Hi, we have the go-ahead for the robot vacuum that also mops. It's for the big appliance brand we supply, who'll sell it to people with hard floors, rugs and pets. They want 60,000 a year and reopen the price every January, so aim for 85 dollars a set without the dock, and don't build in anything we can't make cheaper later.

It has to get under furniture with 100 mm clear and between chair legs 400 mm apart, and weigh less than 3.2 kg. Two hours on a charge, at about 15 W on average. Room for half a litre of dirt, 0.2 kg at most. It should clean a room in proper rows, not wander about. It must cross 12 mm door sills, stop at stairs, and notice a chair leg at a push of less than 5 N. People will lean on the controls with a hand, so count on 150 N there. Hair gets into everything and the floor may be damp. The owner has to be able to empty it and clear out the hair without tools.

Two things are fixed, because the brand already buys them. The battery pack is lithium-ion, 14.4 V and 2.2 Ah, 75 x 68 x 19.5 mm. The dock gives 24 V through two contacts 80 mm apart, about 50 mm behind the robot's front edge and 11 mm above the floor, and it calls the robot by 38 kHz infrared. As you know, we're plastic moulders with a hand assembly line. We have no two-colour press, and the people on the line can screw, press and plug, but they can't shim or adjust anything.

The designer's answer:

## What the home asks for

I budget 2.8 kg, or 27.5 N. The pack holds 14.4 V x 2.2 Ah = 31.7 Wh, so two hours leave 15.8 W for everything. The hard load cases are a 12 mm sill and a 150 N hand on the keys. The keys lie 41 mm ahead of the centre, the drive wheels 8 mm behind it and the front wheel 116 mm ahead. The hand therefore puts 150 x 49/124 = 59 N on the front wheel and 45 N on each drive wheel.

## A low disc that can still see

A round body turns on the spot between chair legs. I make it 350 mm across and 89 mm high.

To clean in rows it must know where it is. Wheel counts and a gyro alone drift. A laser turret of about 20 mm, with 5 mm of air over it, would leave 75 mm for a body whose wheel hoods alone reach 74 mm. A camera that looks at the ceiling through the top window adds no height and costs less, so it joins the wheel counts and a gyro chip on the main board, whose chips are not drawn.

A 1.5 mm steel base would weigh about 0.8 kg even after its openings are cut, a quarter of the limit. The base is one ABS moulding with a 3 mm floor and ribs.

## Brush first, suction second

A cleaner that relies on suction needs a fan of 30 W or so, which empties the pack in an hour. I let a bristle roller lift the dirt, and a 7 W fan carry it. The roller is 43 mm across with a core 150 mm long, which is what fits between the wheel wells with its gear case. It reaches 1.5 mm below the wheels and turns at 8,800/7.3 = 1,200 rpm. Two side brushes sweep about 43 mm beyond the rim and bring in what the roller would miss.

The 54 mm impeller has a tip speed of 34 m/s at 12,000 rpm, worth roughly 0.6 x 34² = 0.7 kPa. Its exhaust leaves through a closed duct between the right wheel and the bin.

The mop is a cloth on a plate that snaps on under the bin. A tank and pump would add cost and leaks. The cloth is 3.5 mm thick in 3 mm of room, so it presses on the floor.

## Wheels that follow the floor

On a 12 mm edge, a 70 mm wheel touches 49 degrees from the vertical. A 50 mm wheel would touch at 59 degrees and need far more grip, so I take 70 mm with 24 cross lugs.

With fixed wheels, a nose standing on a sill would tip the tail onto the mop and lift the tyres off. Each wheel therefore drops 25 mm on a trailing arm. A motor in line with the wheel would run into the roller's tunnel. I put it 64 mm ahead, and the gear case between motor and wheel becomes the arm. It pivots about the motor's own axis, so the motor stays in place and the plug of its leads moves by only about 8 mm.

The arm's spring pulls about 11.7 N (0.39 N/mm x 30 mm) on a 36 mm horn. That presses the wheel down with 11.7 x 36/64 = 6.6 N when it is up, and about half as much when it is fully dropped.

## Torque from a cheap motor

Price decides for brushed 12 V motors of size 385. One size serves both wheels and the roller, with the same pinion. Four spur stages give 35/12 x (35/14)² x 38/14 = 49.5 to 1. At 70 % efficiency, 5 mN m becomes 0.17 N m, or 4.9 N at each tyre, at 178 rpm.

With all the weight on two wheels, the sill needs 13.7 N x 35 mm x sin 49° = 0.36 N m. The driver's 2 A limit allows about 12 mN m at the motor and 0.42 N m at the wheel, which is enough for the moment it takes.

The last pair carries 0.42/0.0152 = 28 N on its teeth. In module 0.8 and 6 mm of face that is about 17 MPa in acetal. Module 0.6 would nearly double it, so only the earlier stages are that fine. The pair before it is worse off: 15 N on 3 mm of module 0.6, or about 24 MPa. Its life is to be tested. The 6 mm steel axle runs in two sintered bushes. Under the leaning hand each wheel carries about 55 N, which bends the axle's 5 mm hexagon to 55 x 11.5/13 = 49 MPa.

## Feeling chairs and stairs

The whole front half is a bumper with 4 mm of travel. Two levers with springs hold it forward, and their flags leave light barriers when it is pushed. The springs ask for 1.7 N at first and 2.5 N at full travel. Play in the guides lets it yaw, so the two levers can tell left from right.

Three cliff sensors look down along the front edge. Each is a black hood with fixed, tilted seats for lamp and phototransistor, so nobody has to aim anything. Five obstacle sensors and three dock receivers look out through the bumper.

## A bin that one button frees

The bin takes the rear of the disc. Below the filter it is about 179 x 87 x 38 mm, or 0.59 litre less its rounded back. A spring button frees it at 6 to 9 N. A rubber flap keeps the dirt in, and foam seals the inlet and outlet when the bin is pushed home. The body is clear PC, so the owner sees when it is full.

## Moulding nearly everything

At 60,000 a year, tools pay for almost every piece:
- **ABS** for housings, ducts and wheels, with draft, and slides where a hole lies across the draw.
- **Glass-filled nylon** for the gear cases, which must hold the gears' distances.
- **Acetal** for most gears, the front wheel, its fork and the skids; nylon for pinions, idler and impeller.
- **TPE** for tyres and rubbing strip. Without a two-colour press, the finished wheel goes into a second tool for its tyre, and the strip is moulded alone and stuck on.
- **Outside moulding:** the roller core is sawn from ABS tube, drilled and tufted. Axles are cold-headed, contacts stamped, and flap and gaskets die-cut.

## Bought parts and leads

I buy motors, side gearmotors, pack, camera, switches, bushes, pins, filter and screws. The main board lies over the battery with its sockets mostly round the edge, so leads are short. The pack feeds it through a fuse and a rocker switch.

Motors and dock use 2 mm plugs. The bin and mop switches use a 1.5 mm series, because a closed switch plugged into the fan's socket would short the pack. The drop switches have a 2.5 mm series to themselves: in the bin's or the mop's socket the left one would go unheard, and might let the roller run on when only the left side is lifted.

## Building it, opening it

The wheel drives, roller drive, fan, bumper, top and bin are built on the bench. Nothing is adjusted, but the line must also solder, glue and weld, so stations or suppliers for that must be found. The chassis takes contacts, sensors and front wheel, then drives and hoods, roller drive and tunnel, fan, bumper and main board. The bin slides in and the top closes with six screws from below. Battery, roller, guard, brushes and mop follow from underneath.

The owner pulls off guard and mop by hand and lifts out the roller. Two screws open the battery door. The top's leads have slack, so it can be lifted before they are unplugged.

## Check against the brief

- **100 mm clear:** met, 89 mm.
- **400 mm between legs:** met, 350 mm wide and 351 mm long over the strip; the side bristles bend.
- **Under 3.2 kg:** not shown. 2.8 kg is a budget, and the pieces' weights must be added up.
- **Two hours:** 2.1 hours at 15 W with a new pack, but under two once it has lost 6 %. The brand must say whether that will do; the real draw is to be tested.
- **Half a litre, 0.2 kg:** met, about 0.57 litre.
- **Rows:** to be tested.
- **12 mm sills:** missed so far. The torque suffices, but the drive wheels need a grip of about 1.15 or a bite from the lugs. A soft tyre gives about 0.8 on a hard edge, so the gaps between the lugs must be cut wider as well as deeper to hook it; how far, a trial must show. The small front wheel must still climb the last 4 mm, which takes about 14 N at a load of 8 N. With the mop on, the tail rests on it and only the arms' springs load the tyres, for 2 x 6.6 x 0.8 = 11 N of grip at most, so the front wheel must grow or the skids reach lower. The roller's guard and the mop plate hang down to 6 and 3 mm and may catch, so their front edges need ramps.
- **Stairs:** to be tested. A black floor returns little light, and nothing looks down at the rear. So that it can't back over an edge onto someone below, the controller lets it reverse only over floor that the front sensors have just passed, or 0.3 m off the dock. That takes its tail to about 0.65 m from the dock, and the manual asks for 1.5 m between dock and stairs.
- **Under 5 N:** 2.5 N from the springs at a push from straight ahead; oblique pushes and friction are to be tested.
- **150 N on the keys:** axle met, 49 MPa against some 180 MPa at which soft steel yields. The front fork's stem and roof, with 67 N at 8 mm, are still to be worked out; window, deck and wheel stops are to be tested.
- **No tools for emptying and hair:** met for bin, roller and mop, missed for side brushes and front wheel. Side brushes, drive wheels and front wheel stay screwed on, so their hair has to be pulled off in place. That isn't enough: side brushes and front wheel must snap in and pull out by hand. A catch has to be worked out for the brush hubs, whose square is only 3 mm long, and one for the fork's stem, which hangs from a screw inside the body. Their hold on rugs is to be tested, as is whether fingers can clear the 1 mm between drive wheel and gear case.
- **Pack and dock:** sizes met; finding the dock is to be tested. The bay leaves 2 mm round the pack for foam, and the contact plates are 18 x 19 mm at 80 mm centres, 50 mm behind the front edge and 11 mm up.
- **Damp floors:** to be tested. The motors sit above the floor pan, but the wheels' gear cases hang in open wells.
- **85 dollars:** not costed, nor is it shown what can get cheaper each January; both must be settled before release. Shared brushed motors, the camera, the dry mop and moulded gears serve it.

Some weak spots stay open. Bin and mop switch can still be plugged into each other's sockets, and so can the two-pin plugs of motors and dock. Swapped switches might let the roller run with the bin out, so each plug needs a key of its own. The chassis has many sharp inner corners, which keep its tool simple but raise stress; where the hand's load runs, they must be rounded. Some gate marks must be cut flush by hand.

The wider and deeper lug gaps, the snap-in side brushes and front wheel, and the other changes named above aren't in the model below yet, and release waits for all of them.

design.py (build123d, millimetres) builds the pieces and their assembly, and ends with product, the parts list, where each made piece names the folder of its shop programs. Its other words: bodies: what moves as one, the first standing still; joins: how the copies of a body hold; joints: a tree, each at 0 in the pose drawn; stops: copies that meet at the end of a range; couples: gears, screws, belts and cables; followers: pushed along until they touch; rolls: how it runs on the floor; springs: their two ends; cables: drawn only; order: each copy with the way it comes from, and how far; show: about six seconds of the product at work; along: threaded on before the wire is fixed; bends: pressed aside as the other moves; limbs: a latch, tab or flap that bends as part of its piece; yearly: how many are made in a year; spec: the ratings, loads, sizes and flows of such a product; drives: what moves each axis; tools: tool points with their payload. Part 1 of 4:

FILE: design.py
"""Round robot vacuum and mop with a ceiling camera. It drives toward +y; the bin pulls out toward -y."""

from functools import cache
from math import acos, asin, atan2, cos, degrees, hypot, pi, radians, sin, sqrt, tan

from build123d import *


# Mouldings and screws
WALL, SHELL, DRAFT, PLAY = 2, 2.5, 0.6, 0.2
BOSS, PILOT, CLEAR = 6.2, 2.3, 3.2  # for 2.9 tapping screws
SMALL_BOSS, SMALL_PILOT, SMALL_CLEAR = 5, 1.75, 2.5  # for 2.2 tapping screws
WELL = 6.4  # counterbore for a 2.9 pan head
PEG, SWITCH_BOSS, SWITCH_PILOT = 2, 4.6, 1.6
BOARD = 1.6
QUADRANTS = ((-1, -1), (1, -1), (1, 1), (-1, 1))

# Body
BODY_R, HEIGHT = 175, 89
FLOOR_Z, FLOOR_TOP, FLAT_R, SKIRT_Z = 11.5, 14.5, 157, 27  # floor
RIM_R, RIM_Z, RIM_EDGE = 174, 82.5, 1.5
RING_R, RING_Z = 146, 85.5
DECK_Z, DECK_TOP = 80, 82.5
COVER_A, COVER_CORNER, COVER_CROWN, GROOVE = 142, 50, 4050, 3  # centre to flat, corner radius, radius of the dome, gap round it
NOSE_R, TRAY_R, BLIND_Z = 167.5, 150, 68  # chassis behind the bumper and under the bin
POST_Z = 48
POSTS = [(s * x, y) for x, y in ((108, -80), (74, 28), (53, 121)) for s in (1, -1)]
COVER_BOSS_Z = 75
COVER_SCREWS = [(s * x, y) for x, y in ((116, -58), (58, 16), (66, 106)) for s in (1, -1)]
VENT, VENT_Y, VENT_Z, VENT_PITCH = (29, 2.8), -74, 58, 4.4  # three exhaust slots in the right rear wall
ROCKER = (130, -61)  # main switch
ROCKER_Z = 17.5

# Window, display and camera
WINDOW_Y, WINDOW_A, WINDOW_CORNER, WINDOW_RIM = 73, 43, 14, 1.3
MASK_TOP, MASK_Z = 85, 76
MASK_FLANGE, MASK_FLANGE_TOP, COLLAR_Z = 5, 84.3, 77
CAMERA_Y, FUNNEL_D, FUNNEL_Z, LENS_D = 97.5, 30, 79, 8
EYE, EYE_D = (-28.5, 86), 5
DIGITS = (40, 13)
LAMP_X, LAMP = 30.5, (7, 6)
ICON_Y, ICON_PITCH, ICON = 57, 16, 10
KEY_Y, KEY_PITCH = 41, 15.5
ICONS = [((k - 1.5) * ICON_PITCH, ICON_Y) for k in range(4)]
KEYS = [(k * KEY_PITCH, KEY_Y) for k in (-1, 0, 1)]
DISPLAY_SCREWS = [(s * x, y) for x, y in ((39, WINDOW_Y), (24.5, 46)) for s in (1, -1)]
VISION_Z, VISION_SCREWS = 68, [(s * 23, 104) for s in (1, -1)]

# Bumper; bearings are degrees from the nose toward the right
BUMPER_GAP, BUMPER_TRAVEL, BUMPER_SEAM, BUMPER_Z, NOSE_GAP = 5.5, 4, 55.5, 27.2, 2  # the end gaps run on into the groove
END_EDGE, END_CORNER = 1, 4
STRIP_Z, STRIP_H, STRIP_T, STRIP_END = 47, 9, 1.8, 77.5
SLOT_R, SLOT_W, SLOT_END = 168, 3.5, 8.5
SENSOR_Z, SENSOR_PITCH, SENSOR_HOLE, EYE_PORT_Z = 62, 17, 4.5, 75.5
SENSORS, DOCK_EYES = (-56.5, -30, 0, 30, 56.5), (-52.5, 52.5, 0)
EYE_R, RECEIVER = 168.6, (4.6, 5.2, 7)  # dock receivers
EYE_Z = EYE_PORT_Z - RECEIVER[2] / 2
SENSOR_R, SENSOR_SEAT, SENSOR_FIX = 159, SENSOR_Z + 2 + BOARD, 9.5
BUMPER_SCREW_R, BUMPER_SCREWS = 168, (-78, -42, -11, 11, 42, 78)
TAB_X, TAB_Y, TAB_W, TAB_PITCH, TAB_TOP = 69, 121, 14, 9, 29.7
LEVER_AT, LEVER_NOSE, LEVER_FLAG, LEVER_Z, LEVER_H = (26, 146), (20, 12), 39, 32, 6
LEVER_SPRING_X, LEVER_SPRING_L = 16, 17
CLIFF_R, CLIFFS, CLIFF_Z, CLIFF_FIX, CLIFF_BODY = 157.5, (-54.5, 0, 54.5), 22, 9.6, (13.2, 6.8)
CLIFF_TILT, OPTIC_SEAT, OPTIC = 9, 23.7, (2.9, 4.3, 3.9, 1)  #: lens and flange, each across and long

# Bin
BIN_W, BIN_Y, BIN_WING, SEAM_ANGLE, BIN_SEAM, BIN_Z, BIN_TOP = 92, -72, -129, 30, 63, 14.6, 79.5
BIN_OUT = 240
BIN_BELLY = ((174.3, BIN_SEAM), (172.9, 34), (169, 22.7), (161, BIN_Z))
INLET_W, INLET_Z, OUTLET_W, OUTLET_Z = 120, (23, 41), 40, (66.5, 76.3)
BIN_LAND, INLET_FOAM, OUTLET_FOAM, SQUEEZE = -71.5, 5, 3, 0.3  # with all the latch's play taken up, the inlet's foam is still squeezed by 0.9
INLET_LAND, OUTLET_LAND = (BIN_LAND + foam * (1 - SQUEEZE) for foam in (INLET_FOAM, OUTLET_FOAM))
RAIL_X, RAIL = 60, 0.3  # on the lid, under the deck
FILTER_Z, FILTER, FILTER_Y = 55, (120, 32, 9), -98
LEDGE, LEDGE_RIBS = 5.4, range(147, 214, 11)  # ribs under the filter frame: reach from the outside, bearings
KNUCKLE_Y, KNUCKLE_X, KNUCKLE_D, LID_OPEN = -68.5, (64, 76, 88), 6, 198.5
SEAL, SEAL_Z, LIP = 6, 61, 1.2  # foam ring under the lid, and the lip that presses it
CATCH_Y, CATCH_W, CATCH_Z, CATCH_DEPTH, CATCH_OPEN, CATCH_RAMP = -100, 10, 51, 1.7, 5, 65
BUTTON_Y, BUTTON_W, BUTTON_TOP, BUTTON_Z, BUTTON_TRAVEL = (-132.5, -153), (30, 40), 87.5, 73, 3
DIMPLE_ROWS = ((-137.5, 4, 7.4), (-143, 5, 6.6), (-148.5, 6, 6))  # y, count, pitch
STEM_Y, STEM_Z, STEM_D, HOOK_Y, HOOK_W = -143, 64, 5.6, -126, 12
HOOK_L, HOOK_LAND, HOOK_RAMP = 7, 0.8, 25  # the deck presses the hook down by this ramp as the bin goes in

# Microswitches of D2F size. The leaf's places are measured from the line of the holes: at 5.3 every switch has tripped,
# and the leaf's free end is pushed on past that, so that it takes the overtravel by bending.
SWITCH, SWITCH_HOLES = (12.8, 6.5, 5.8), [(3.25, -1.7), (-3.25, -1.7)]
LEAF, LEAF_FREE, DROP_PRESSED, BIN_PRESSED = 18, 9.8, 4.6, 4.2
LEAF_END, HOLE_LINE = 1 - SWITCH[0] / 2 + LEAF, SWITCH_HOLES[0][1]
BIN_SWITCH_X, BIN_SWITCH_Z, BIN_SWITCH_SKEW = -75, 48, 15

# Gears: module, teeth
FINE, COARSE, SHIFT, BACKLASH = 0.6, 0.8, 0.3, 0.12
PINION, BIG, SMALL, FINAL, IDLER = 12, 35, 14, 38, 31
LEVEL, LEVEL_STEP, FACE, PIN = 3, 3.5, 3, 2
PIN_SEAT = PIN - 0.02
STATIONS = [FINE * (PINION + BIG) / 2 + k * FINE * (SMALL + BIG) / 2 for k in range(3)]
ARM = STATIONS[2] + COARSE * (SMALL + FINAL) / 2
ROLLER_IDLER = STATIONS[0] + FINE * (SMALL + IDLER) / 2
ROLLER_ARM = ROLLER_IDLER + FINE * (IDLER + BIG) / 2
WHEEL_RATIO = BIG / PINION * (BIG / SMALL) ** 2 * FINAL / SMALL
ROLLER_RATIO = BIG / PINION * BIG / SMALL
MOTOR_D, MOTOR_L, MOTOR_BOSS, MOTOR_HOLES, SHAFT, SHAFT_FLAT = 27.7, 38, 10, 8, 2.3, 0.85  # size 385 can motor

# Wheel modules
TRACK, WHEEL_D, WHEEL_W, WHEEL_RIM, LUGS, DROP = 230, 70, 21, 62, 24, 25
PIVOT_Y, AXLE_Z = 56, WHEEL_D / 2
AXLE_Y = PIVOT_Y - ARM
CASE_X, CASE_DEPTH, CASE_R, COLLAR_D, STUB_D = 126.5, 20, (14, 20), 32, 8
CASE_LUGS = [(x, s * y) for x, y in ((14, 15), (44, 17)) for s in (1, -1)]
AXLE_D, AXLE_HEX, AXLE_END, BUSH_D = 6, 5, -14, 9
AXLE_TOP, AXLE_SHOULDER, AXLE_JOURNAL, AXLE_KNURL, AXLE_THREAD = CASE_DEPTH + 3, 0, AXLE_D - 0.04, (12, 18.5), 8
HORN_H, HORN_W, HORN_T, SPRING_Y, HOOK_HOLE = 36, 8, 4, -24, 2.5
SPRING_ENDS = (SPRING_Y + 0.5, PIVOT_Y - 0.5)
DROP_ANGLE = degrees(asin(DROP / ARM))
WELL_X, WELL_Y = (100.5, 124.1, 152), (-47.5, 36.5, 76)
HOOD_STEP, HOOD_TOP = AXLE_Z + CASE_R[1], 74
HOOD_SCREWS = [(110, -51.5), (156, -12), (156, 16)]
HORN_NOSE, HORN_NOSE_R = (6, 30), 2  # behind and above the pivot
NOSE_DROPPED = PIVOT_Y - HORN_NOSE[0] * cos(radians(DROP_ANGLE)) - HORN_NOSE[1] * sin(radians(DROP_ANGLE)) - HORN_NOSE_R
DROP_SWITCH = (136, NOSE_DROPPED - DROP_PRESSED - HOLE_LINE)
ENCODER_Z = -MOTOR_L - 3

# Roller
ROLLER_Y, ROLLER_Z, ROLLER_D, ROLLER_L = -38, 20, 43, 160  # as it turns, the bristles reach 1.5 below the wheels
TUBE_D, TUBE_BORE, TUBE_L = 20, 6, 150
FLOOR_PRESS = 0.5  # side tufts and cloth are longer than their room by this much
TUFT_ROWS, TUFT_PITCH, TUFT_TWIST, TUFT_END, TUFT_D, TUFT_DEPTH, BAR_X = 4, 6, 3, 69, 3, 5, 24
TUNNEL_X, TUNNEL_Y, TUNNEL_TOP = (-89, 84), (-68, -13.5), 44.5
TUNNEL_SEAT, TUNNEL_SCREWS = 22, [(-70, -9), (33, -9), (-93.5, -53), (88, -66)]
DRIVE_X, DRIVE_DEPTH, DRIVE_R, DRIVE_TILT, SPIGOT_D, SPIGOT_L, SQUARE = 85, 11, 14, 24, 16, 3, 5
SLEEVE = (10, 13, 8)  # sintered bush of the socket gear: bore, outside, length
DRIVE_Y, DRIVE_Z = ROLLER_Y + ROLLER_ARM * cos(radians(DRIVE_TILT)), ROLLER_Z + ROLLER_ARM * sin(radians(DRIVE_TILT))
DRIVE_LUGS = [(7, 14), (7, -14), (34, -14)]
DRIVE_FEET = [(23, 33), (-56.5, 24)]  # y, z
FORK = (-72, -42, 63)
BLOCK, BLOCK_X = 14, (-93, -82)
GUARD_Z, GUARD_CATCH_Z, RAMP = 9.5, 23, ((-55.5, 6), (-65.4, 22.7))
GUARD_CATCHES = [(20, -7, 90), (-20, -7, 90), (97, -64.5, 0), (-97, -64.5, 180)]  # x, y, the way that the barb points

# Side brushes
BRUSH_AT, BRUSH_ARMS, BRUSH_ANGLE, BRUSH_SWEEP, BRUSH_REACH, BRUSH_Z = (104, 90), 3, 90, 14, 79, 7.5
SOCKET, TUFT_NECK = (-1, 1.5, 9), 34.5  # the sockets end short of the cliff sensors' beams
SIDE_Z, SIDE_SEAT, SIDE_L, SIDE_ANGLE = 20, 24, 27, 114
SIDE_EARS = [(13.5, 17), (13.5, -17), (44, 0)]

# Fan
FAN_Y, FAN_D, FAN_EYE, FAN_BLADES = 2, 54, 26, 7
FAN_MOTOR_Z, VOLUTE_Z, VOLUTE_TOP, VOLUTE_R, VOLUTE_STEP, IMPELLER_Z, SHROUD_Z = 47.5, 50, 64, 31, 2.5, 52.8, 61
FAN_LUGS = (205, 314, 425)  # degrees along the spiral
FAN_TURN = 165  # the exhaust duct runs between the right wheel and the bin
EXHAUST, FLARE, FLARE_RUN, EXHAUST_R = (25, 38.5), (17, 52), (125, 170), 170.7  # off the fan's axis: the duct's walls, and those of its mouth
EXHAUST_LUGS = [(-80, 21.2), (-150, 16.7), (-150, 50)]
GROMMETS, GROMMET_Z = [(36, 37), (50, -61), (-38, -36)], 62

# Front wheel, battery, contacts, main board and mop
CASTER_Y, CASTER_D, CASTER_TRAIL, CASTER_CUP, CASTER_TOP, CASTER_STEM, CASTER_KNURL = 124, 16, 8, 38, 20, 30, 2.5
SKID_X, SKID_W, SKID_Z, SKID_Y = 26, 5, 4, (105, 113, 133, 153)
SKID_SCREW, SKID_PEG, SKID_SEAT = 125.5, 146, 16.2
BAY, BAY_Y, BAY_TOP, PACK = (79, 72), 64.5, 36, (75, 68, 19.5)  # foam takes up the pack's scatter
DOOR_SCREWS, DOOR_SEAT = [(47, BAY_Y), (-47, BAY_Y)], 15
CONTACT_AT, CONTACT, CONTACT_T, CONTACT_TAB = (40, 126), (18, 22), 0.46, 6
MAIN, MAIN_Y, MAIN_Z = (144, 68), 79, 49
MAIN_SCREWS = [(s * 67, y) for y in (50, 102) for s in (1, -1)]
PACK_SOCKET, BAY_HOLE, BAY_HOLE_Y, PAD_X = (0, 94.5), (22, 38), 80.7, 24
MOP_Z, MOP_Y, MOP_R, MOP_CENTRE, MOP_CATCH_Z = 3, -84, 137, -25, 20
MOP_MAGNET, MAGNET_D, REED = (-106, -92), 6, (14, 3, 3)
REED_AT = (MOP_MAGNET[0] - 5, MOP_MAGNET[1])  # off centre, where the field runs along the blades
MOP_CATCHES = [(103, -103, 0), (-103, -103, 180)]
CATCH, BARB = 7, 0.7


# ---- Sketches and features that many pieces share


def polar(r, bearing):
    return r * sin(radians(bearing)), r * cos(radians(bearing))


def radial(bearing):
    """Turns what stands at the nose round to that bearing."""
    return Rot(0, 0, -bearing)


def both(x, y):
    return [(x, y), (-x, y)]


def rect(x0, x1, y0, y1, r=0):
    return poly([(x0, y0), (x1, y0), (x1, y1), (x0, y1)], r)


def rects(w, h, places, r=0):
    return Sketch([f for x, y in places for f in rect(x - w / 2, x + w / 2, y - h / 2, y + h / 2, r).faces()])


def poly(points, r=0):
    with BuildSketch() as s:
        Polygon(*points, align=None)
        if r:
            fillet(s.vertices(), r)
    return s.sketch


def discs(d, places=((0, 0),)):
    with BuildSketch() as s:
        with Locations(*places):
            Circle(d / 2)
    return s.sketch


def hexagon(a, r, y=0):
    """Flats toward nose and tail, a from the centre."""
    return poly([(x, y + v) for x, v in (polar(a / cos(radians(30)), 30 + 60 * k) for k in range(6))], r)


def link(a, b, ra, rb=None):
    """Two circles and the tangents between them."""
    rb = rb or ra
    way, open_by = atan2(b[1] - a[1], b[0] - a[0]), acos((ra - rb) / hypot(b[0] - a[0], b[1] - a[1]))
    on = lambda c, r, t: (c[0] + r * cos(way + t), c[1] + r * sin(way + t))
    with BuildSketch() as s:
        with BuildLine():
            ThreePointArc(on(a, ra, open_by), on(a, ra, pi), on(a, ra, -open_by))
            Line(on(a, ra, -open_by), on(b, rb, -open_by))
            ThreePointArc(on(b, rb, -open_by), on(b, rb, 0), on(b, rb, open_by))
            Line(on(b, rb, open_by), on(a, ra, open_by))
        make_face()
    return s.sketch


def arc_slot(r, w, end):
    """A round-ended slot along a circle, from bearing -end to end."""
    with BuildSketch() as s:
        with BuildLine(mode=Mode.PRIVATE) as path:
            CenterArc((0, 0), r, 90 - end, 2 * end)
        SlotArc(path.edges()[0], w)
    return s.sketch


def grown(sketch, by):
    with BuildSketch() as s:
        add(sketch)
        offset(amount=by, kind=Kind.INTERSECTION)
    return s.sketch


def prism(sketch, z0, z1, draft=DRAFT, on=Plane.XY):
    """The sketch extruded from z0 to z1. Its walls lean in toward z1 by the draft, or out if that is negative."""
    solids = []
    for face in sketch.faces():
        solid = Solid.extrude(Pos(0, 0, z0) * face, (0, 0, z1 - z0))
        if draft:
            walls = [f for f in solid.faces() if abs(f.normal_at().Z) < 0.5]
            solid = solid.draft(walls, Plane((0, 0, z0), z_dir=(0, 0, z1 - z0)), draft)
        solids.append(on.location * solid)
    return Part(solids)


def pad(sketch, z0, z1, draft=DRAFT, on=Plane.XY):
    add(prism(sketch, z0, z1, draft, on))


def pocket(sketch, z0, z1, draft=DRAFT, on=Plane.XY):
    add(prism(sketch, z0, z1, draft, on), mode=Mode.SUBTRACT)


def trim(sketch, z0, z1, draft=DRAFT, on=Plane.XY):
    add(prism(sketch, z0, z1, draft, on), mode=Mode.INTERSECT)


def turned(section):
    """A section in (radius, z), or its corners, revolved about z."""
    with BuildPart() as p:
        revolve(Plane.XZ * (poly(section) if isinstance(section, list) else section), Axis.Z)
    return p.part


def stamp(solid, places, mode=Mode.ADD):
    with Locations(*places):
        add(solid, mode=mode)


def lean(height):
    return abs(height) * tan(radians(DRAFT))


def pilots(places, mouth, bottom, d=PILOT, drafted=True):
    """Blind pilot holes with a lead-in; d holds 4 below the mouth."""
    step, r = 0.4 if bottom > mouth else -0.4, lambda depth: d / 2 + drafted * (lean(4) - lean(depth))
    stamp(turned([(0, mouth), (d / 2 + 0.4, mouth), (r(0.4), mouth + step), (r(bottom - mouth), bottom), (0, bottom)]), places, Mode.SUBTRACT)


def bosses(places, root, tip, depth=9.5, d=BOSS, pilot=PILOT):
    pad(discs(d, places), tip, root, -DRAFT)
    pilots(places, tip, tip + (depth if root > tip else -depth), pilot)


def ears(places, base, seat, d=BOSS):
    """Screw ears that sit over a boss of diameter d as a cap, which locates the piece."""
    way = 1 if seat > base else -1
    pad(discs(d + 3.6, places), base, seat + way * WALL)
    pocket(discs(d + 2 * PLAY, places), seat, base, -DRAFT)
    pocket(discs(CLEAR, places), seat, seat + way * WALL, 0)


def catch_places(catches):
    return [Location((x, y, 0), (0, 0, way)) for x, y, way in catches]


def catch_windows(catches, z0, z1):
    return [place * prism(rect(-0.25, 2.5, -CATCH / 2, CATCH / 2), z0, z1, 0) for place in catch_places(catches)]


def snap_catches(catches, plate, base, ledge, root=1.45):
    """Spring arms on a plate (z from plate to base). The barb leads in at 20 degrees and lets go at 45; a window under it frees the mould."""
    side = poly([(-0.25 - root, base), (-0.25, base), (-0.1, ledge - 0.1), (BARB, ledge + BARB), (BARB, ledge + 1.1), (0, ledge + 3), (0.35 - root, ledge + 3)])
    arm = prism(side, -CATCH, CATCH, 0, Plane.XZ) & prism(rect(-3, 3, -CATCH / 2, CATCH / 2), base, ledge + 4)
    stamp(arm, catch_places(catches))
    add(catch_windows(catches, plate, base), mode=Mode.SUBTRACT)


def ring_z(r):
    return RING_Z + (RIM_Z - RING_Z) * (r - RING_R) / (RIM_R - RING_R)


def drum(r, z, wall=0):
    """The body's outer form, from radius r at height z up over the rim to the falling ring; with a wall, the room inside it."""
    corner, crest = (RIM_R - wall, ring_z(RIM_R - wall) - wall), ring_z(130) - wall
    with BuildSketch() as s:
        Polygon((0, z), (r - wall, z), corner, (130, crest), (0, crest), align=None)
        fillet(s.vertices().sort_by_distance((*corner, 0))[0], 0.6 if wall else RIM_EDGE)
    return turned(s.sketch)


def dome(down=0):
    """All that lies under the cover's crown, or that far below it."""
    crown = lambda r: (r, HEIGHT - down - COVER_CROWN + sqrt(COVER_CROWN**2 - r**2))
    with BuildSketch() as s:
        with BuildLine():
            ThreePointArc(crown(0), crown(BODY_R / 2), crown(BODY_R))
            Polyline(crown(BODY_R), (BODY_R, 60), (0, 60), crown(0))
        make_face()
    return turned(s.sketch)


def cover_plan(more=0, y=0):
    return hexagon(COVER_A + more, COVER_CORNER + more, y)


def window_plan(more=0):
    return hexagon(WINDOW_A + more, WINDOW_CORNER + more, WINDOW_Y)


def button_plan(more=0, r=1.5):
    (front, back), (narrow, wide) = BUTTON_Y, BUTTON_W
    return poly([(-wide / 2 - more, back - more), (wide / 2 + more, back - more), (narrow / 2 + more, front + more), (-narrow / 2 - more, front + more)], r)


def seam_side(more=0, front=BIN_Y):
    """The bin's right flank and wing, moved out by more."""
    x, y, run = BIN_W + more, BIN_WING + more * tan(radians(45 - SEAM_ANGLE / 2)), 40
    return [(x, front), (x, y), (x + run * cos(radians(SEAM_ANGLE)), y - run * sin(radians(SEAM_ANGLE)))]


def bin_plan(more=0, front=None):
    right = seam_side(more, BIN_Y + more if front is None else front)
    right.append((right[-1][0], -BODY_R - 15))
    return poly([*right[::-1], *((-x, y) for x, y in right)])


def well_plan(wall=0):
    """The right wheel's well, or the room inside its wall."""
    (x0, x1, x2), (y0, y1, y2) = WELL_X, WELL_Y
    outline = poly([(x0, y0), (x2, y0), (x2, y2 - 6), (x2 - 4.7, y2), (x1, y2), (x1, y1), (x0, y1)])
    return grown(outline, -wall) if wall else outline


def paired(sketch):
    return Sketch([*sketch.faces(), *sketch.mirror(Plane.YZ).faces()])


def handed(part, side):
    """The right-hand piece as it is, the left-hand one mirrored."""
    return part if side > 0 else Part([part.solid().mirror(Plane.YZ)])


def side_place(side):
    return Location((side * BRUSH_AT[0], BRUSH_AT[1], 0), (0, 0, 90 + side * (SIDE_ANGLE - 90)))


def spots(place, points):
    return [tuple((place * Pos(*p)).position)[:2] for p in points]


SIDE_SCREWS = [p for side in (1, -1) for p in spots(side_place(side), SIDE_EARS)]
HOOD_BOSSES = [(side * x, y) for side in (1, -1) for x, y in HOOD_SCREWS]
TAB_SCREWS = [(x, y + k * TAB_PITCH / 2) for x, y in both(TAB_X, TAB_Y) for k in (1, -1)]
FOOT_X = DRIVE_X + DRIVE_DEPTH / 2
LEVER_MID = LEVER_Z + LEVER_H / 2
LEVER_BACK = -2.5
SPRING_SEAT = (LEVER_AT[0] + LEVER_SPRING_X, LEVER_AT[1] + LEVER_BACK - LEVER_SPRING_L)


# ---- Housing

PAN_R = BODY_R - 0.3
FLOOR_RIBS = [  # x from and to, y from and to; height
    ((39.5, 125, 73, 74.6), 4.5), ((39.5, 101.5, 32.2, 33.8), 8), ((93, 146, -81, -79.4), 10), ((39.5, 75, 86, 87.6), 10), ((21, 101.5, 9, 10.6), 6),
    ((57.2, 58.8, -4, 117), 8), ((121.2, 122.8, -115, -80), 10), ((19, 50, 119, 120.6), 4.5), ((151, 163, 40, 41.6), 8), ((151, 163, -36, -34.4), 8),
]


def towers(places, root, tip, depth=9.5):
    """Tall screw bosses, cored from the underside."""
    bosses(places, root, tip, depth)
    if tip - depth - root > 5:
        pocket(discs(3, places), tip - depth - 1.5, FLOOR_Z, -DRAFT)


def hood_ties(half):
    (x0, y0), *outer = HOOD_SCREWS
    return Sketch([*rect(x0 - half, x0 + half, y0, WELL_Y[0] + 1).faces(), *(f for x, y in outer for f in rect(WELL_X[2] - 1, x, y - half, y + half).faces())])


def make_chassis():
    """Floor pan that carries every module."""
    root, bay_roof = FLOOR_Z + 1, BAY_TOP + SHELL
    with BuildPart() as p:
        add(turned([(0, FLOOR_Z), (PAN_R, FLOOR_Z), (PAN_R, SKIRT_Z), (PAN_R - 3, SKIRT_Z), (FLAT_R - 0.9, FLOOR_TOP), (0, FLOOR_TOP)]))
        # set back behind the bumper, with a wall for it to slide on and blinds behind its end gaps
        pocket(rect(-200, 200, 0, 200) - discs(2 * NOSE_R), FLOOR_Z, SKIRT_Z + 1, 0)
        fence = discs(2 * NOSE_R) - discs(2 * (NOSE_R - 3))
        pad(fence & rect(-200, 200, -12, 200), 20, SKIRT_Z)
        pad((discs(2 * NOSE_R - 0.4) - discs(2 * NOSE_R - 5.6)) & rect(-200, 200, -12, 20), SKIRT_Z, BLIND_Z)
        # lip that centres the top frame
        pad((discs(2 * (BODY_R - SHELL - PLAY)) - discs(2 * (BODY_R - SHELL - PLAY - 1.8))) & rect(-200, 200, -133, -3), SKIRT_Z - 2, SKIRT_Z + 3)
        # bin bay: guide walls, stops, and the cut-out for the bin's belly
        flank = poly(seam_side(-0.1, BIN_Y + 2) + seam_side(3.1, BIN_Y + 2)[::-1]) & discs(2 * (RIM_R - SHELL - 0.5))
        pad(paired(flank), root, DECK_Z)
        pocket(bin_plan(-0.05) - discs(2 * TRAY_R), FLOOR_Z, DECK_Z, -DRAFT)
        pad(rects(8, 2.5, both(74, BIN_Y - lean(BIN_SEAM - 22) + 1.25)), 22, root, -DRAFT)
        # wheel wells with the lower halves of the arms' pivots
        pad(paired(well_plan() - well_plan(WALL)), AXLE_Z, root, -DRAFT)
        for side in (1, -1):
            pocket(discs(COLLAR_D + PLAY, [(PIVOT_Y, AXLE_Z)]), side * (WELL_X[1] - 1), side * (WELL_X[1] + 3), 0, Plane.YZ)
            pocket(discs(STUB_D + PLAY, [(PIVOT_Y, AXLE_Z)]), side * (WELL_X[2] - 3), side * (WELL_X[2] + 1), 0, Plane.YZ)
        pad(paired(hood_ties(2)), AXLE_Z - 0.5, root, -DRAFT)
        bosses(HOOD_BOSSES, root, AXLE_Z + 1.5, 17)
        # battery bay, front wheel socket and switch recess
        pad(rects(BAY[0] + 2 * SHELL, BAY[1] + 2 * SHELL, [(0, BAY_Y)], 4), bay_roof, root, -DRAFT)
        pad(discs(14, DOOR_SCREWS), root, DOOR_SEAT + WALL)
        pad(discs(CASTER_CUP + 7, [(0, CASTER_Y)]), CASTER_TOP + SHELL + 0.5, root, -DRAFT)
        pad(discs(10.4, [(0, CASTER_Y)]), CASTER_TOP, CASTER_STEM - PLAY)
        pad(rects(30, 22, [ROCKER], 3), ROCKER_Z + WALL, root, -DRAFT)
        # posts for the top frame, bosses for the modules
        pad(discs(BOSS + 4, POSTS), POST_Z + 1.5, root, -DRAFT)
        towers(MAIN_SCREWS, FLOOR_TOP, MAIN_Z)
        towers([(FOOT_X, DRIVE_FEET[0][0])], FLOOR_TOP, DRIVE_FEET[0][1])
        bosses([(FOOT_X, DRIVE_FEET[1][0])], root, DRIVE_FEET[1][1])
        bosses(TUNNEL_SCREWS, root, TUNNEL_SEAT, 8.2)
        bosses(SIDE_SCREWS, root, SIDE_SEAT)
        grommet_posts(GROMMETS[:1], BAY_TOP)
        pad(rects(24, 1.6, [(0, BAY_HOLE_Y - BAY_HOLE[1] / 2 - 3)]), MAIN_Z, bay_roof - 1, -DRAFT)
        pad(discs(BOSS, DOOR_SCREWS), DOOR_SEAT + 1, DOOR_SEAT + 11)
        for bearing in CLIFFS:
            screw, peg = spots(radial(bearing), both(CLIFF_FIX, CLIFF_R))
            bosses([screw], root, CLIFF_Z, 6.5, SMALL_BOSS, SMALL_PILOT)
            pad(discs(4, [peg]), CLIFF_Z, root, -DRAFT)
            pad(discs(PEG, [peg]), CLIFF_Z, CLIFF_Z + 6)
        # bumper guides, lever pivots and spring cradles
        for x, y in both(TAB_X, TAB_Y):
            pad(link((x, y - TAB_PITCH / 2), (x, y + TAB_PITCH / 2), BOSS / 2), TAB_TOP + PLAY, root, -DRAFT)
            pad(rects(TAB_W - 1, 1.6, [(x, y - TAB_PITCH / 2), (x, y + TAB_PITCH / 2)]), SKIRT_Z + 0.15, root, -DRAFT)
        pilots(TAB_SCREWS, TAB_TOP + PLAY, FLOOR_TOP)
        bosses(both(*LEVER_AT), root, LEVER_Z + LEVER_H + PLAY, 22, 5.6)
        pad(rects(10, 1.6, both(*LEVER_AT)), LEVER_Z - 0.05, root, -DRAFT)
        x, y = SPRING_SEAT
        pad(paired(rect(x - 5, x + 5, y - 1.6, y + 3) - rect(x - 3.3, x + 3.3, y, y + 4)), LEVER_MID + 4, root, -DRAFT)
        # ledges for the catches of guard and mop
        for catches, z in ((GUARD_CATCHES, GUARD_CATCH_Z), (MOP_CATCHES, MOP_CATCH_Z)):
            stamp(prism(rect(0.05, 1.85, -CATCH / 2 - 1, CATCH / 2 + 1), z, root, -DRAFT), catch_places(catches))
        # stiffening ribs
        for (x0, x1, y0, y1), height in FLOOR_RIBS:
            pad(paired(rect(x0, x1, y0, y1)), FLOOR_TOP + height, root, -DRAFT)
        # chamfer, hollows and openings of the underside
        add(turned([(FLAT_R, FLOOR_Z), (PAN_R, SKIRT_Z - 1), (BODY_R + 5, SKIRT_Z - 1), (BODY_R + 5, 0), (FLAT_R, 0)]), mode=Mode.SUBTRACT)
        pad(discs(SMALL_BOSS, both(SKID_X, SKID_SCREW)), FLOOR_TOP, SKID_SEAT)
        pocket(discs(SMALL_CLEAR, both(SKID_X, SKID_SCREW)), FLOOR_Z, SKID_SEAT, 0)
        pocket(discs(PEG + 0.15, both(SKID_X, SKID_PEG)), FLOOR_Z, FLOOR_TOP, 0)
        pocket(rects(*BAY, [(0, BAY_Y)], 1.5), BAY_TOP, FLOOR_Z, -DRAFT)
        pocket(rects(*BAY_HOLE, [(0, BAY_HOLE_Y)], 2), BAY_TOP, bay_roof, 0)  # a finger reaches the pack's plug here
        pocket(discs(BOSS + 4, DOOR_SCREWS), DOOR_SEAT, FLOOR_Z, -DRAFT)
        pilots(DOOR_SCREWS, DOOR_SEAT, DOOR_SEAT + 9.5)
        pocket(discs(CASTER_CUP + 2, [(0, CASTER_Y)]), CASTER_TOP + 0.5, FLOOR_Z, -DRAFT)
        pad(discs(10, [(0, CASTER_Y)]), CASTER_TOP + 0.5, CASTER_TOP)
        pocket(discs(6.2, [(0, CASTER_Y)]), CASTER_STEM, CASTER_TOP, -DRAFT)
        pocket(rects(26, 18, [ROCKER], 1), ROCKER_Z, FLOOR_Z, -DRAFT)
        pocket(rects(19.2, 12.9, [ROCKER]), ROCKER_Z, ROCKER_Z + WALL, 0)  # standard cut-out of a 21 x 15 rocker switch
        pocket(discs(WELL, POSTS), POST_Z - WALL, FLOOR_Z, -DRAFT)
        pocket(discs(BOSS + 2 * PLAY, POSTS), POST_Z, POST_Z + 2, 0)
        pocket(discs(CLEAR, POSTS), POST_Z - WALL, POST_Z, 0)
        x0, x1, x2 = WELL_X
        wheel_gap = poly([(x0 + 2.4, WELL_Y[0] + 2.4), (CASE_X + 0.5, WELL_Y[0] + 2.4), (CASE_X + 0.5, AXLE_Y - 22), (x2 - 2.4, AXLE_Y - 22), (x2 - 2.4, 53), (x1 + 2.25, 53), (x1 + 2.25, WELL_Y[1] - 2.4), (x0 + 2.4, WELL_Y[1] - 2.4)])
        mouth = rect(TUNNEL_X[0] + WALL, TUNNEL_X[1] - WALL, TUNNEL_Y[0] + WALL, TUNNEL_Y[1] - WALL)
        mouth += rect(BLOCK_X[0] - 6, 0, ROLLER_Y - 8, ROLLER_Y + 8) + rect(0, DRIVE_X + DRIVE_DEPTH + 3, ROLLER_Y - 14, TUNNEL_Y[1] - WALL)
        tabs = [(x, y + k * (CONTACT[1] - CONTACT_T) / 2) for x, y in both(*CONTACT_AT) for k in (1, -1)]
        pocket(paired(wheel_gap), FLOOR_Z, SKIRT_Z, 0)
        for opening in (mouth, discs(9, both(*BRUSH_AT)), rects(CONTACT_TAB + 0.6, 1.2, tabs)):
            pocket(opening, FLOOR_Z, FLOOR_TOP + 0.5, 0)
        stamp(prism(rects(*(size + 2 * PLAY for size in CLIFF_BODY), [(0, CLIFF_R)], 2), FLOOR_Z, CLIFF_Z, 0), [radial(b) for b in CLIFFS], Mode.SUBTRACT)
        stamp(prism(rect(-3, -0.1, -CATCH / 2 - 0.3, CATCH / 2 + 0.3), FLOOR_Z, FLOOR_TOP, 0), catch_places(GUARD_CATCHES + MOP_CATCHES), Mode.SUBTRACT)
    return p.part


def grommet_posts(places, root):
    """A shoulder for the fan's grommet, and a spigot through it; cored from under the roof that it stands on."""
    pad(discs(7, places), GROMMET_Z, root + 1, -DRAFT)
    pad(discs(5, places), GROMMET_Z, GROMMET_Z + 6)
    pilots(places, GROMMET_Z + 6, GROMMET_Z - 4, SMALL_PILOT)
    pocket(discs(3.4, places), GROMMET_Z - 5.5, root, -DRAFT)


def top_frame_room(wall=SHELL):
    return drum(BODY_R, SKIRT_Z, wall) - prism(cover_plan(GROOVE + wall), DECK_TOP - wall, HEIGHT)


SPRUE_PAD = (0, 5)


def vent_slots(end=BODY_R):
    return prism(rects(*VENT, [(VENT_Y, VENT_Z + k * VENT_PITCH) for k in (-1, 0, 1)], 1), 140, end, 0, Plane.YZ)


def make_top_frame():
    """The deck under the cover, with the rear quarters of ring and side wall."""
    nose = GROOVE + NOSE_GAP - BUMPER_TRAVEL - 0.4 + lean(DECK_Z - SKIRT_Z)
    quarter = poly([(0, 0), *seam_side(0.1, BIN_WING + 40), (200, -160), (200, 0)])
    with BuildPart() as p:
        add(drum(BODY_R, SKIRT_Z))
        pocket(cover_plan(GROOVE), DECK_TOP, HEIGHT, -DRAFT)
        add(top_frame_room(), mode=Mode.SUBTRACT)
        trim(cover_plan(0.4) + cover_plan(0.4, nose) + quarter + quarter.mirror(Plane.YZ), SKIRT_Z, HEIGHT)  # the deck's nose stops the top of the bumper
        # ribs that carry the cover
        grid = [rects(1.5, 130, [(x, -50) for x in (-75, -25, 25, 75)]), rects(190, 1.5, [(0, y) for y in (-105, -45, 5)]), rects(1.5, 70, both(80, 55))]
        for ribs in grid:
            add(prism(ribs, DECK_TOP, HEIGHT) & dome(SHELL + 0.3))
        pad(discs(4.6, [SPRUE_PAD]), DECK_TOP, HEIGHT - SHELL - 0.1)
        # posts down to the chassis, wells for the cover's screws, a braced collar under the light mask
        for post in POSTS[2:]:
            pad(link(post, (0, WINDOW_Y), 1), DECK_Z, COLLAR_Z)
        pad(window_plan(PLAY + SHELL), DECK_Z, COLLAR_Z)
        bosses(POSTS, DECK_Z, POST_Z)
        pocket(discs(3, POSTS), POST_Z + 11, HEIGHT, -DRAFT)
        pad(discs(BOSS + 4, COVER_SCREWS), DECK_Z, COVER_BOSS_Z - WALL)
        pocket(discs(BOSS + 2 * PLAY, COVER_SCREWS), COVER_BOSS_Z, HEIGHT, -DRAFT)
        pocket(discs(CLEAR, COVER_SCREWS), COVER_BOSS_Z - WALL, COVER_BOSS_Z, 0)
        pocket(window_plan(PLAY), DECK_TOP, COLLAR_Z, -DRAFT)
        add(vent_slots(), mode=Mode.SUBTRACT)
        pocket(button_plan(2, 4), DECK_Z, DECK_TOP, 0)
        pocket(rect(-HOOK_W / 2 - 1, HOOK_W / 2 + 1, HOOK_Y - PLAY, HOOK_Y + 7, 0.8), DECK_Z, DECK_TOP, 0)  # the bin's latch catches here
    return p.part


def make_cover():
    with BuildPart() as p:
        add(dome())
        trim(cover_plan() - button_plan(2, 4), DECK_TOP, HEIGHT + 1, 2)
        add(dome(SHELL) & prism(cover_plan(-WALL) - button_plan(2 + WALL, 6), DECK_TOP, HEIGHT, 2), mode=Mode.SUBTRACT)
        add(prism(discs(BOSS, COVER_SCREWS), COVER_BOSS_Z, HEIGHT, -DRAFT) & dome(1))
        pilots(COVER_SCREWS, COVER_BOSS_Z, DECK_TOP + 1)
        add(prism(window_plan(PLAY + WALL), MASK_FLANGE_TOP, HEIGHT, -DRAFT) & dome(1))  # rim that holds the light mask down
        pocket(window_plan(PLAY), DECK_TOP, HEIGHT + 1)
    return p.part


def make_window():
    with BuildPart() as p:
        add(dome())
        trim(window_plan(-WINDOW_RIM - PLAY), MASK_TOP, HEIGHT + 1, 1)
    return p.part


def make_light_mask():
    """Grey tray under the window: its rim borders the window, and it shades digits and lamps from each other."""
    under = MASK_TOP - WALL
    with BuildPart() as p:
        add(dome(0.1))
        trim(window_plan(), DECK_TOP, HEIGHT)
        pad(window_plan(), DECK_TOP, MASK_Z)
        pad(window_plan(MASK_FLANGE), DECK_TOP, MASK_FLANGE_TOP, 0)  # lies on the deck all round
        pocket(window_plan(-WINDOW_RIM), MASK_TOP, HEIGHT + 1, -DRAFT)
        pocket(window_plan(-WALL), MASK_Z, under)
        pad(rects(ICON + 3, ICON + 3, ICONS, 2.5), under, MASK_Z + 2.5)  # light wells
        pocket(rects(ICON, ICON, ICONS, 1.2), MASK_TOP, MASK_Z)
        for opening in (rects(DIGITS[0] + 0.6, DIGITS[1] + 0.6, [(0, WINDOW_Y)], 0.3), rects(*LAMP, both(LAMP_X, WINDOW_Y), 1.5), discs(EYE_D, [EYE]), discs(FUNNEL_D + 1.2 + PLAY, [(0, CAMERA_Y)])):
            pocket(opening, under, MASK_TOP, 0)
        bosses(DISPLAY_SCREWS, under, MASK_Z, 7, SMALL_BOSS, SMALL_PILOT)
        bosses(VISION_SCREWS, under, VISION_Z, 14, SMALL_BOSS, SMALL_PILOT)
    return p.part


def make_camera_hood():
    """Funnel that a foam ring on the camera presses against the window; it keeps dust and the lamps' light off the lens."""
    r, neck, under = FUNNEL_D / 2, LENS_D / 2 + PLAY, FUNNEL_Z - 1.5
    with BuildPart() as p:
        add(turned([(neck, under), (7, under), (r + 0.6, MASK_TOP - WALL), (r + 0.55, MASK_TOP), (r - 0.4, MASK_TOP), (6, FUNNEL_Z), (neck + 0.05, FUNNEL_Z)]))
    return p.part


# ---- Bumper

FRONT_HALF = (-200, 200, BUMPER_GAP, 200)
LIP_Z = DECK_Z - 2.6


def bumper_room(more=0):
    return drum(BODY_R, BUMPER_SEAM, SHELL - more) - prism(cover_plan(GROOVE + WALL - more, NOSE_GAP), LIP_Z + more, HEIGHT, -DRAFT)


def lap_joint(more=0):
    return prism(discs(2 * (BODY_R - 1.25 + more)), BUMPER_SEAM, BUMPER_SEAM + 1.7 + more)


PORT_R = (RIM_R - 3.2, BODY_R + 1)
PORTS = [radial(b) * Pos(x, 0, SENSOR_Z) for b in SENSORS for x in (SENSOR_PITCH / 2, -SENSOR_PITCH / 2)][1:-1] + [radial(b) * Pos(0, 0, EYE_PORT_Z) for b in DOCK_EYES]


def long_port(side):
    """The forward port of an outer obstacle sensor is oblong, and drawn along x."""
    (x, y), = spots(radial(SENSORS[-1]), [(-SENSOR_PITCH / 2, RIM_R - 0.7)])
    return prism(link((y - 0.6, SENSOR_Z), (y + 0.6, SENSOR_Z), SENSOR_HOLE / 2), side * (x - 4.6), side * 2 * BODY_R, 0, Plane.YZ)


def end_edges(part, low, high):
    """The edges at the bumper's two ends whose middles lie between these heights, on its outside."""
    outside = lambda v: v.Y < BUMPER_GAP + 1 and low < v.Z < high and (abs(v.X) > RIM_R - 1 or v.Z > RIM_Z)
    return [e for e in part.edges() if outside(e @ 0.5)]


def bumper_blank():
    """Upper band with the front half of the ring; a lip slides under the deck."""
    with BuildPart() as p:
        add(drum(BODY_R, BUMPER_SEAM))
        trim(rect(*FRONT_HALF), BUMPER_SEAM, HEIGHT)
        fillet(end_edges(p.part, BUMPER_SEAM + 1, HEIGHT), END_EDGE)
        chamfer(p.edges().group_by(Axis.Z)[0], 0.6)
        pocket(cover_plan(GROOVE, NOSE_GAP), LIP_Z + WALL, HEIGHT, -DRAFT)
        add(bumper_room(), mode=Mode.SUBTRACT)
        pocket(cover_plan(-3, NOSE_GAP), LIP_Z, DECK_Z, 0)
        add(lap_joint(), mode=Mode.SUBTRACT)
        # bosses for the skirt and the sensor boards, seats for the dock receivers
        inside = drum(BODY_R, BUMPER_SEAM, 1) - prism(cover_plan(GROOVE + 1, NOSE_GAP), DECK_Z - 1, HEIGHT)
        web = prism(discs(BOSS, [(0, BUMPER_SCREW_R)]), BUMPER_SEAM, HEIGHT, -DRAFT) + prism(rect(-1.5, 1.5, BUMPER_SCREW_R, BODY_R), BUMPER_SEAM + 2, HEIGHT, -DRAFT)
        seat = prism(discs(SMALL_BOSS, both(SENSOR_FIX, SENSOR_R)), SENSOR_SEAT, HEIGHT, -DRAFT)
        shroud = prism(rect(-3.6, 3.6, EYE_R - 4, BODY_R), EYE_Z, HEIGHT, -DRAFT)
        for feature, bearings in ((web, BUMPER_SCREWS), (seat, SENSORS), (shroud, DOCK_EYES[:2])):
            for bearing in bearings:
                add((radial(bearing) * feature) & inside)
        pilots([polar(BUMPER_SCREW_R, b) for b in BUMPER_SCREWS], BUMPER_SEAM, DECK_Z)
        pilots([spots(radial(b), [(SENSOR_FIX, SENSOR_R)])[0] for b in SENSORS], SENSOR_SEAT, LIP_Z, SMALL_PILOT)
        pad(discs(PEG, [spots(radial(b), [(-SENSOR_FIX, SENSOR_R)])[0] for b in SENSORS]), SENSOR_SEAT, SENSOR_SEAT - 2.5)
        stamp(prism(rects(RECEIVER[0] + 0.2, RECEIVER[1] + 0.2, [(0, EYE_R)]), EYE_Z, EYE_Z + RECEIVER[2]), [radial(b) for b in DOCK_EYES[:2]], Mode.SUBTRACT)
        add([long_port(side) for side in (1, -1)], mode=Mode.SUBTRACT)
        pocket(arc_slot(SLOT_R, SLOT_W, SLOT_END), DECK_Z, HEIGHT)
    return p.part


def make_bumper_shell():
    blank, drill = bumper_blank(), prism(discs(SENSOR_HOLE), -PORT_R[0], -PORT_R[1], 0, Plane.XZ)
    with BuildPart() as p:
        add(blank)
        stamp(drill, PORTS, Mode.SUBTRACT)
    return p.part


def make_nose_lens():
    """Infrared-clear strip in the slot at the nose, over the middle dock receiver."""
    with BuildPart() as p:
        add(drum(BODY_R, BUMPER_SEAM, 0.8))
        trim(arc_slot(SLOT_R, SLOT_W - 0.3, SLOT_END), DECK_Z - 1, HEIGHT)
        add(prism(arc_slot(SLOT_R - 0.5, SLOT_W + 2.4, SLOT_END - 0.6), DECK_Z - 1, HEIGHT) & drum(BODY_R, BUMPER_SEAM, SHELL))
    return p.part


SKIRT_R = BODY_R - 0.5
SKIRT_INSIDE = [(BODY_R - SHELL, BUMPER_SEAM + 1.5), (SKIRT_R - SHELL, BUMPER_Z)]


def make_bumper_skirt():
    pad_x, pad_y = LEVER_AT[0] + LEVER_NOSE[0], LEVER_AT[1] + LEVER_NOSE[1] + 3
    screws = [polar(BUMPER_SCREW_R, b) for b in BUMPER_SCREWS]
    with BuildPart() as p:
        add(turned([(SKIRT_R - 0.8, BUMPER_Z), (SKIRT_R, BUMPER_Z + 0.8), (BODY_R, BUMPER_SEAM - 0.6), (BODY_R - 0.6, BUMPER_SEAM), (BODY_R - 1.4, BUMPER_SEAM), (BODY_R - 1.5, BUMPER_SEAM + 1.5), *SKIRT_INSIDE]))
        trim(rect(*FRONT_HALF), BUMPER_SEAM + 2, BUMPER_Z - 1)
        fillet(end_edges(p.part, BUMPER_Z + 2, BUMPER_SEAM - 2), END_EDGE)
        corner = (BUMPER_GAP + END_CORNER, BUMPER_Z + END_CORNER)
        pocket(rect(0, corner[0], 0, corner[1]) - discs(2 * END_CORNER, [corner]), -200, 200, 0, Plane.YZ)
        # screw tubes, slotted guide tabs and the pads that push the levers
        pad(discs(9.6, screws), BUMPER_SEAM, BUMPER_Z, -DRAFT)
        tab = rect(TAB_X - TAB_W / 2, TAB_X + TAB_W / 2, TAB_Y - 10, 180, 3) + rect(pad_x - 6, TAB_X, pad_y + 0.2, 180)
        pad(paired(tab & discs(2 * (SKIRT_R - 1))), BUMPER_Z, TAB_TOP, 0)
        gusset = prism(poly([(TAB_Y + 16, TAB_TOP - 1), (170, TAB_TOP - 1), (170, STRIP_Z)]), -BODY_R, BODY_R, 0, Plane.YZ)
        add(gusset & prism(rects(1.5, 60, both(TAB_X - 5, 150) + both(TAB_X + 5, 150)) & discs(2 * (SKIRT_R - 1)), TAB_TOP, STRIP_Z))
        buffer = (rect(pad_x - 5, pad_x + 5, pad_y, pad_y + 2.2) + rect(pad_x - 1, pad_x + 1, pad_y, 180)) & discs(2 * (SKIRT_R - 1))
        pad(paired(buffer), LEVER_Z, LEVER_Z + LEVER_H + 2)
        pad(paired(buffer), LEVER_Z, TAB_TOP, -DRAFT)
        pocket(paired(link((TAB_X, TAB_Y - TAB_PITCH / 2 + 0.15), (TAB_X, TAB_Y + TAB_PITCH / 2 + BUMPER_TRAVEL - 0.15), BOSS / 2 + PLAY)), BUMPER_Z, TAB_TOP, 0)
        pocket(discs(WELL - PLAY, screws), BUMPER_SEAM - WALL, BUMPER_Z, -DRAFT)
        pocket(discs(CLEAR, screws), BUMPER_SEAM - WALL, BUMPER_SEAM, 0)
    return p.part

def make_bumper_strip():
    """Soft rubbing strip on the skirt."""
    skirt = lambda z, out=0: (SKIRT_R + (BODY_R - SKIRT_R) * (z - BUMPER_Z - 0.8) / (BUMPER_SEAM - BUMPER_Z - 1.4) + out, z)
    low, high = STRIP_Z - STRIP_H / 2, STRIP_Z + STRIP_H / 2
    with BuildPart() as p:
        add(turned([skirt(low - 2), skirt(low - 2, STRIP_T), skirt(high + 2, STRIP_T), skirt(high + 2)]))
        fan = prism(poly([(0, 0), polar(300, STRIP_END), (0, 500), polar(300, -STRIP_END)]), low, high, 0)
        tip = prism(discs(STRIP_H, [(0, STRIP_Z)]), -160, -190, 0, Plane.XZ)
        add(fan + radial(STRIP_END) * tip + radial(-STRIP_END) * tip, mode=Mode.INTERSECT)
        fillet([e for e in p.edges() if min(hypot(v.X, v.Y) for v in e.vertices()) > skirt(low, STRIP_T - 0.3)[0]], 1.1)
    return p.part


def make_bumper_retainer():
    """Holds a guide tab down on the chassis."""
    with BuildPart() as p:
        pad(rects(TAB_W - 1, TAB_PITCH + 9, [(0, 0)], 3), 0, WALL, 1)
        pocket(discs(CLEAR, [(0, TAB_PITCH / 2), (0, -TAB_PITCH / 2)]), 0, WALL, 0)
    return p.part


def make_bumper_lever(side):
    """Bell crank: the bumper pushes its nose against a spring, and its flag leaves a light barrier."""
    x, y = LEVER_NOSE
    arm = poly([(0, LEVER_BACK), (x + 1, LEVER_BACK), (x + 1, y), (x - 1.5, y), (x - 1.5, 0), (0, 0)])
    outline = discs(10) + arm + discs(6, [LEVER_NOSE]) + rect(-1.25, 1.25, -LEVER_FLAG, 0) + rect(-3, 3, -LEVER_FLAG - 0.75, -LEVER_FLAG + 0.75)
    with BuildPart() as p:
        pad(outline, LEVER_H / 2, 0)
        pad(outline, LEVER_H / 2, LEVER_H)
        pad(rects(5.9, 1.4, [(0, -LEVER_FLAG)]), LEVER_H, LEVER_H + 6.5)
        pad(discs(4, [(LEVER_SPRING_X, LEVER_H / 2)]), -LEVER_BACK - 0.5, -LEVER_BACK + 3, 3, Plane.XZ)
        pocket(discs(6) + discs(2.4, [LEVER_NOSE]), LEVER_H, 0, -DRAFT)
    return handed(p.part, side)


def make_bumper_lever_right():
    return make_bumper_lever(1)


def make_bumper_lever_left():
    return make_bumper_lever(-1)


# ---- Bin


def belly(wall=0, top=BIN_SEAM):
    """The bin's rounded back, or the room inside it."""
    (r0, _), (r1, z1), (r2, z2), (r3, z3) = BIN_BELLY
    with BuildSketch() as s:
        with BuildLine():
            ThreePointArc((r1 - wall, z1), (r2 - 0.85 * wall, z2 + 0.5 * wall), (r3 - 0.5 * wall, z3 + wall))
            Polyline((r3 - 0.5 * wall, z3 + wall), (0, z3 + wall), (0, top), (r0 - wall, top), (r1 - wall, z1))
        make_face()
    return turned(s.sketch)


def body_plan(wall=0):
    """The bin's outline, with a recess in each flank for the lid's catch."""
    return bin_plan(-wall) - paired(rect(BIN_W - CATCH_DEPTH - wall, BIN_W + 5, CATCH_Y - CATCH_W - wall, CATCH_Y + CATCH_W / 2 + 1 + wall))


def bin_room(wall=WALL):
    return belly(wall) & prism(body_plan(wall), BIN_SEAM, BIN_Z)


def seal_plan(inset, back):
    """The bin's outline at its seam, set in at front and flanks, and at the round back."""
    return body_plan(inset) & discs(2 * (BIN_BELLY[0][0] - back))


def port(width, heights, more=0, r=3):
    return rect(-width / 2 - more, width / 2 + more, heights[0] - more, heights[1] + more, r)


def knuckles(x0, x1, plan):
    for side in (1, -1):
        pad(plan, side * x0, side * x1, 0, Plane.YZ)


def catch_window(bottom=CATCH_Z - 0.05, top=CATCH_Z + 4):
    return rect(CATCH_Y - 3, CATCH_Y + 3, bottom, top)


def make_bin_body():
    with BuildPart() as p:
        add(belly())
        trim(body_plan(), BIN_SEAM, BIN_Z - 1)
        add(bin_room(WALL + 0.6), mode=Mode.SUBTRACT)
        add(bin_room() & prism(rects(400, 400, [(0, 0)]), FILTER_Z, BIN_SEAM, 0), mode=Mode.SUBTRACT)  # ledge for the filter frame
        # ribs that carry the frame at front, flanks and back
        reach, back = LEDGE - 1, BIN_BELLY[0][0]
        pad(rects(1.6, reach, both(72, BIN_Y - 1 - reach / 2)) + rects(reach, 1.6, both(BIN_W - 1 - reach / 2, BIN_WING + 7) + both(BIN_W - 1 - reach / 2, CATCH_Y + 14)), FILTER_Z, BIN_Z + 1, -DRAFT)
        rib = prism(rect(-0.6, 0.6, back - LEDGE - 0.5, back), FILTER_Z, BIN_Z, -DRAFT) & belly(1)
        stamp(rib, [radial(b) for b in LEDGE_RIBS])
        # inlet with its sealing land, hinge knuckles and the barbs for the lid's catches
        pad(port(INLET_W, INLET_Z, INLET_FOAM + 0.5), -BIN_Y + 1, -BIN_LAND, 0, Plane.XZ)
        pocket(port(INLET_W, INLET_Z), -BIN_LAND, -BIN_Y + 4, 0, Plane.XZ)
        r = KNUCKLE_D / 2
        knuckles(KNUCKLE_X[1] + PLAY, KNUCKLE_X[2], discs(KNUCKLE_D, [(KNUCKLE_Y, BIN_SEAM)]) + poly([(BIN_Y - 1, BIN_SEAM), (BIN_Y - 1, BIN_SEAM - 3 * r), (KNUCKLE_Y + 1, BIN_SEAM - r), (KNUCKLE_Y + 1, BIN_SEAM)]))
        pocket(discs(PIN + PLAY, [(KNUCKLE_Y, BIN_SEAM)]), -BIN_W, BIN_W, 0, Plane.YZ)
        x, rise = BIN_W - CATCH_DEPTH, 1 / tan(radians(CATCH_RAMP))  # a pull on the lid draws its catches over the barbs' ramps
        barb = poly([(x - 0.3, CATCH_Z - 0.5 * rise), (x + 1, CATCH_Z + 0.8 * rise), (x + 1, CATCH_Z + 0.9), (x - 0.3, CATCH_Z + 3.8)])
        pad(paired(barb), -CATCH_Y - 2.7, -CATCH_Y + 2.7, 0, Plane.XZ)
    return p.part


LID_WALL = WALL + PLAY + LIP


def bin_lid_room():
    return (drum(BIN_BELLY[0][0], BIN_SEAM, WALL) - prism(cover_plan(GROOVE + WALL), BIN_TOP - WALL, HEIGHT, -DRAFT)) & prism(seal_plan(LID_WALL, LID_WALL + 0.3), BIN_SEAM, HEIGHT)


def button_pocket(more):
    return button_plan(more, 1.5 + more) + rect(-HOOK_W / 2 - more, HOOK_W / 2 + more, BUTTON_Y[0] - 1, HOOK_Y + HOOK_L + 0.5 + more)


def make_bin_lid():
    """Continues the ring between the two seams, and closes the clean side of the filter."""
    floor, r = BUTTON_Z - BUTTON_TRAVEL, KNUCKLE_D / 2
    with BuildPart() as p:
        add(drum(BIN_BELLY[0][0], BIN_SEAM))
        trim(bin_plan(), BIN_SEAM, HEIGHT)
        pocket(cover_plan(GROOVE), BIN_TOP, HEIGHT, -DRAFT)
        add(bin_lid_room(), mode=Mode.SUBTRACT)
        # lip on the foam ring, and ribs that hold the filter down
        pad(seal_plan(WALL + PLAY, WALL + PLAY + 0.3) - seal_plan(LID_WALL, LID_WALL + 0.3), BIN_SEAM, SEAL_Z)
        pad(rects(1.6, FILTER[1] - 6, both(FILTER[0] / 2 - 1.1, FILTER_Y)), BIN_TOP - WALL, FILTER_Z + WALL + MESH + FILTER[2])
        pad(paired(rect(RAIL_X - 1, RAIL_X + 1, BIN_WING, BIN_Y - 4)), BIN_TOP, BIN_TOP + RAIL, 45)
        # pocket and guide of the button
        roof = drum(BODY_R, BIN_SEAM, 1) - prism(cover_plan(GROOVE + 1), BIN_TOP - 1, HEIGHT, 0)
        add(prism(button_pocket(WALL + 0.3), floor - WALL, HEIGHT, -DRAFT) & roof)
        pad(discs(10, [(0, STEM_Y)]), floor - WALL, STEM_Z)
        pocket(button_pocket(0.3), floor, HEIGHT, -DRAFT)
        pocket(discs(STEM_D + 0.3, [(0, STEM_Y)]), STEM_Z, floor, -DRAFT)
        # outlet with its sealing land, hinge knuckles, the stops that fold back against the body, and the two catches
        pad(port(OUTLET_W, OUTLET_Z, 3.1), -BIN_Y + 1, -BIN_LAND, 0, Plane.XZ)
        pocket(port(OUTLET_W, OUTLET_Z, r=2), -BIN_LAND, -BIN_Y + LID_WALL + 0.3, 0, Plane.XZ)
        gusset = poly([(BIN_Y - 1, BIN_SEAM), (KNUCKLE_Y + 1, BIN_SEAM), (KNUCKLE_Y + 1, BIN_SEAM + r), (BIN_Y - 1, BIN_SEAM + 3 * r)])
        knuckles(*KNUCKLE_X[:2], discs(KNUCKLE_D, [(KNUCKLE_Y, BIN_SEAM)]) + gusset)
        pad(paired(rect(KNUCKLE_X[2] + 0.4, BIN_W, BIN_Y - 1, BIN_Y + 2)), BIN_SEAM, BIN_TOP)
        pocket(discs(PIN_SEAT, [(KNUCKLE_Y, BIN_SEAM)]), -BIN_W, BIN_W, 0, Plane.YZ)
        pad(paired(rect(BIN_W - CATCH_DEPTH + PLAY, BIN_W - 0.05, CATCH_Y - CATCH_W / 2, CATCH_Y + CATCH_W / 2)), BIN_SEAM, CATCH_Z - 4)
        x, tip = BIN_W - CATCH_DEPTH, CATCH_Z - 4
        pocket(paired(poly([(x, tip), (x + 1, tip), (x, tip + 2.4)])), -CATCH_Y - CATCH_W, -CATCH_Y + CATCH_W, 0, Plane.XZ)  # lead-in
        pocket(catch_window(), -BIN_W, BIN_W, 0, Plane.YZ)
    return p.part
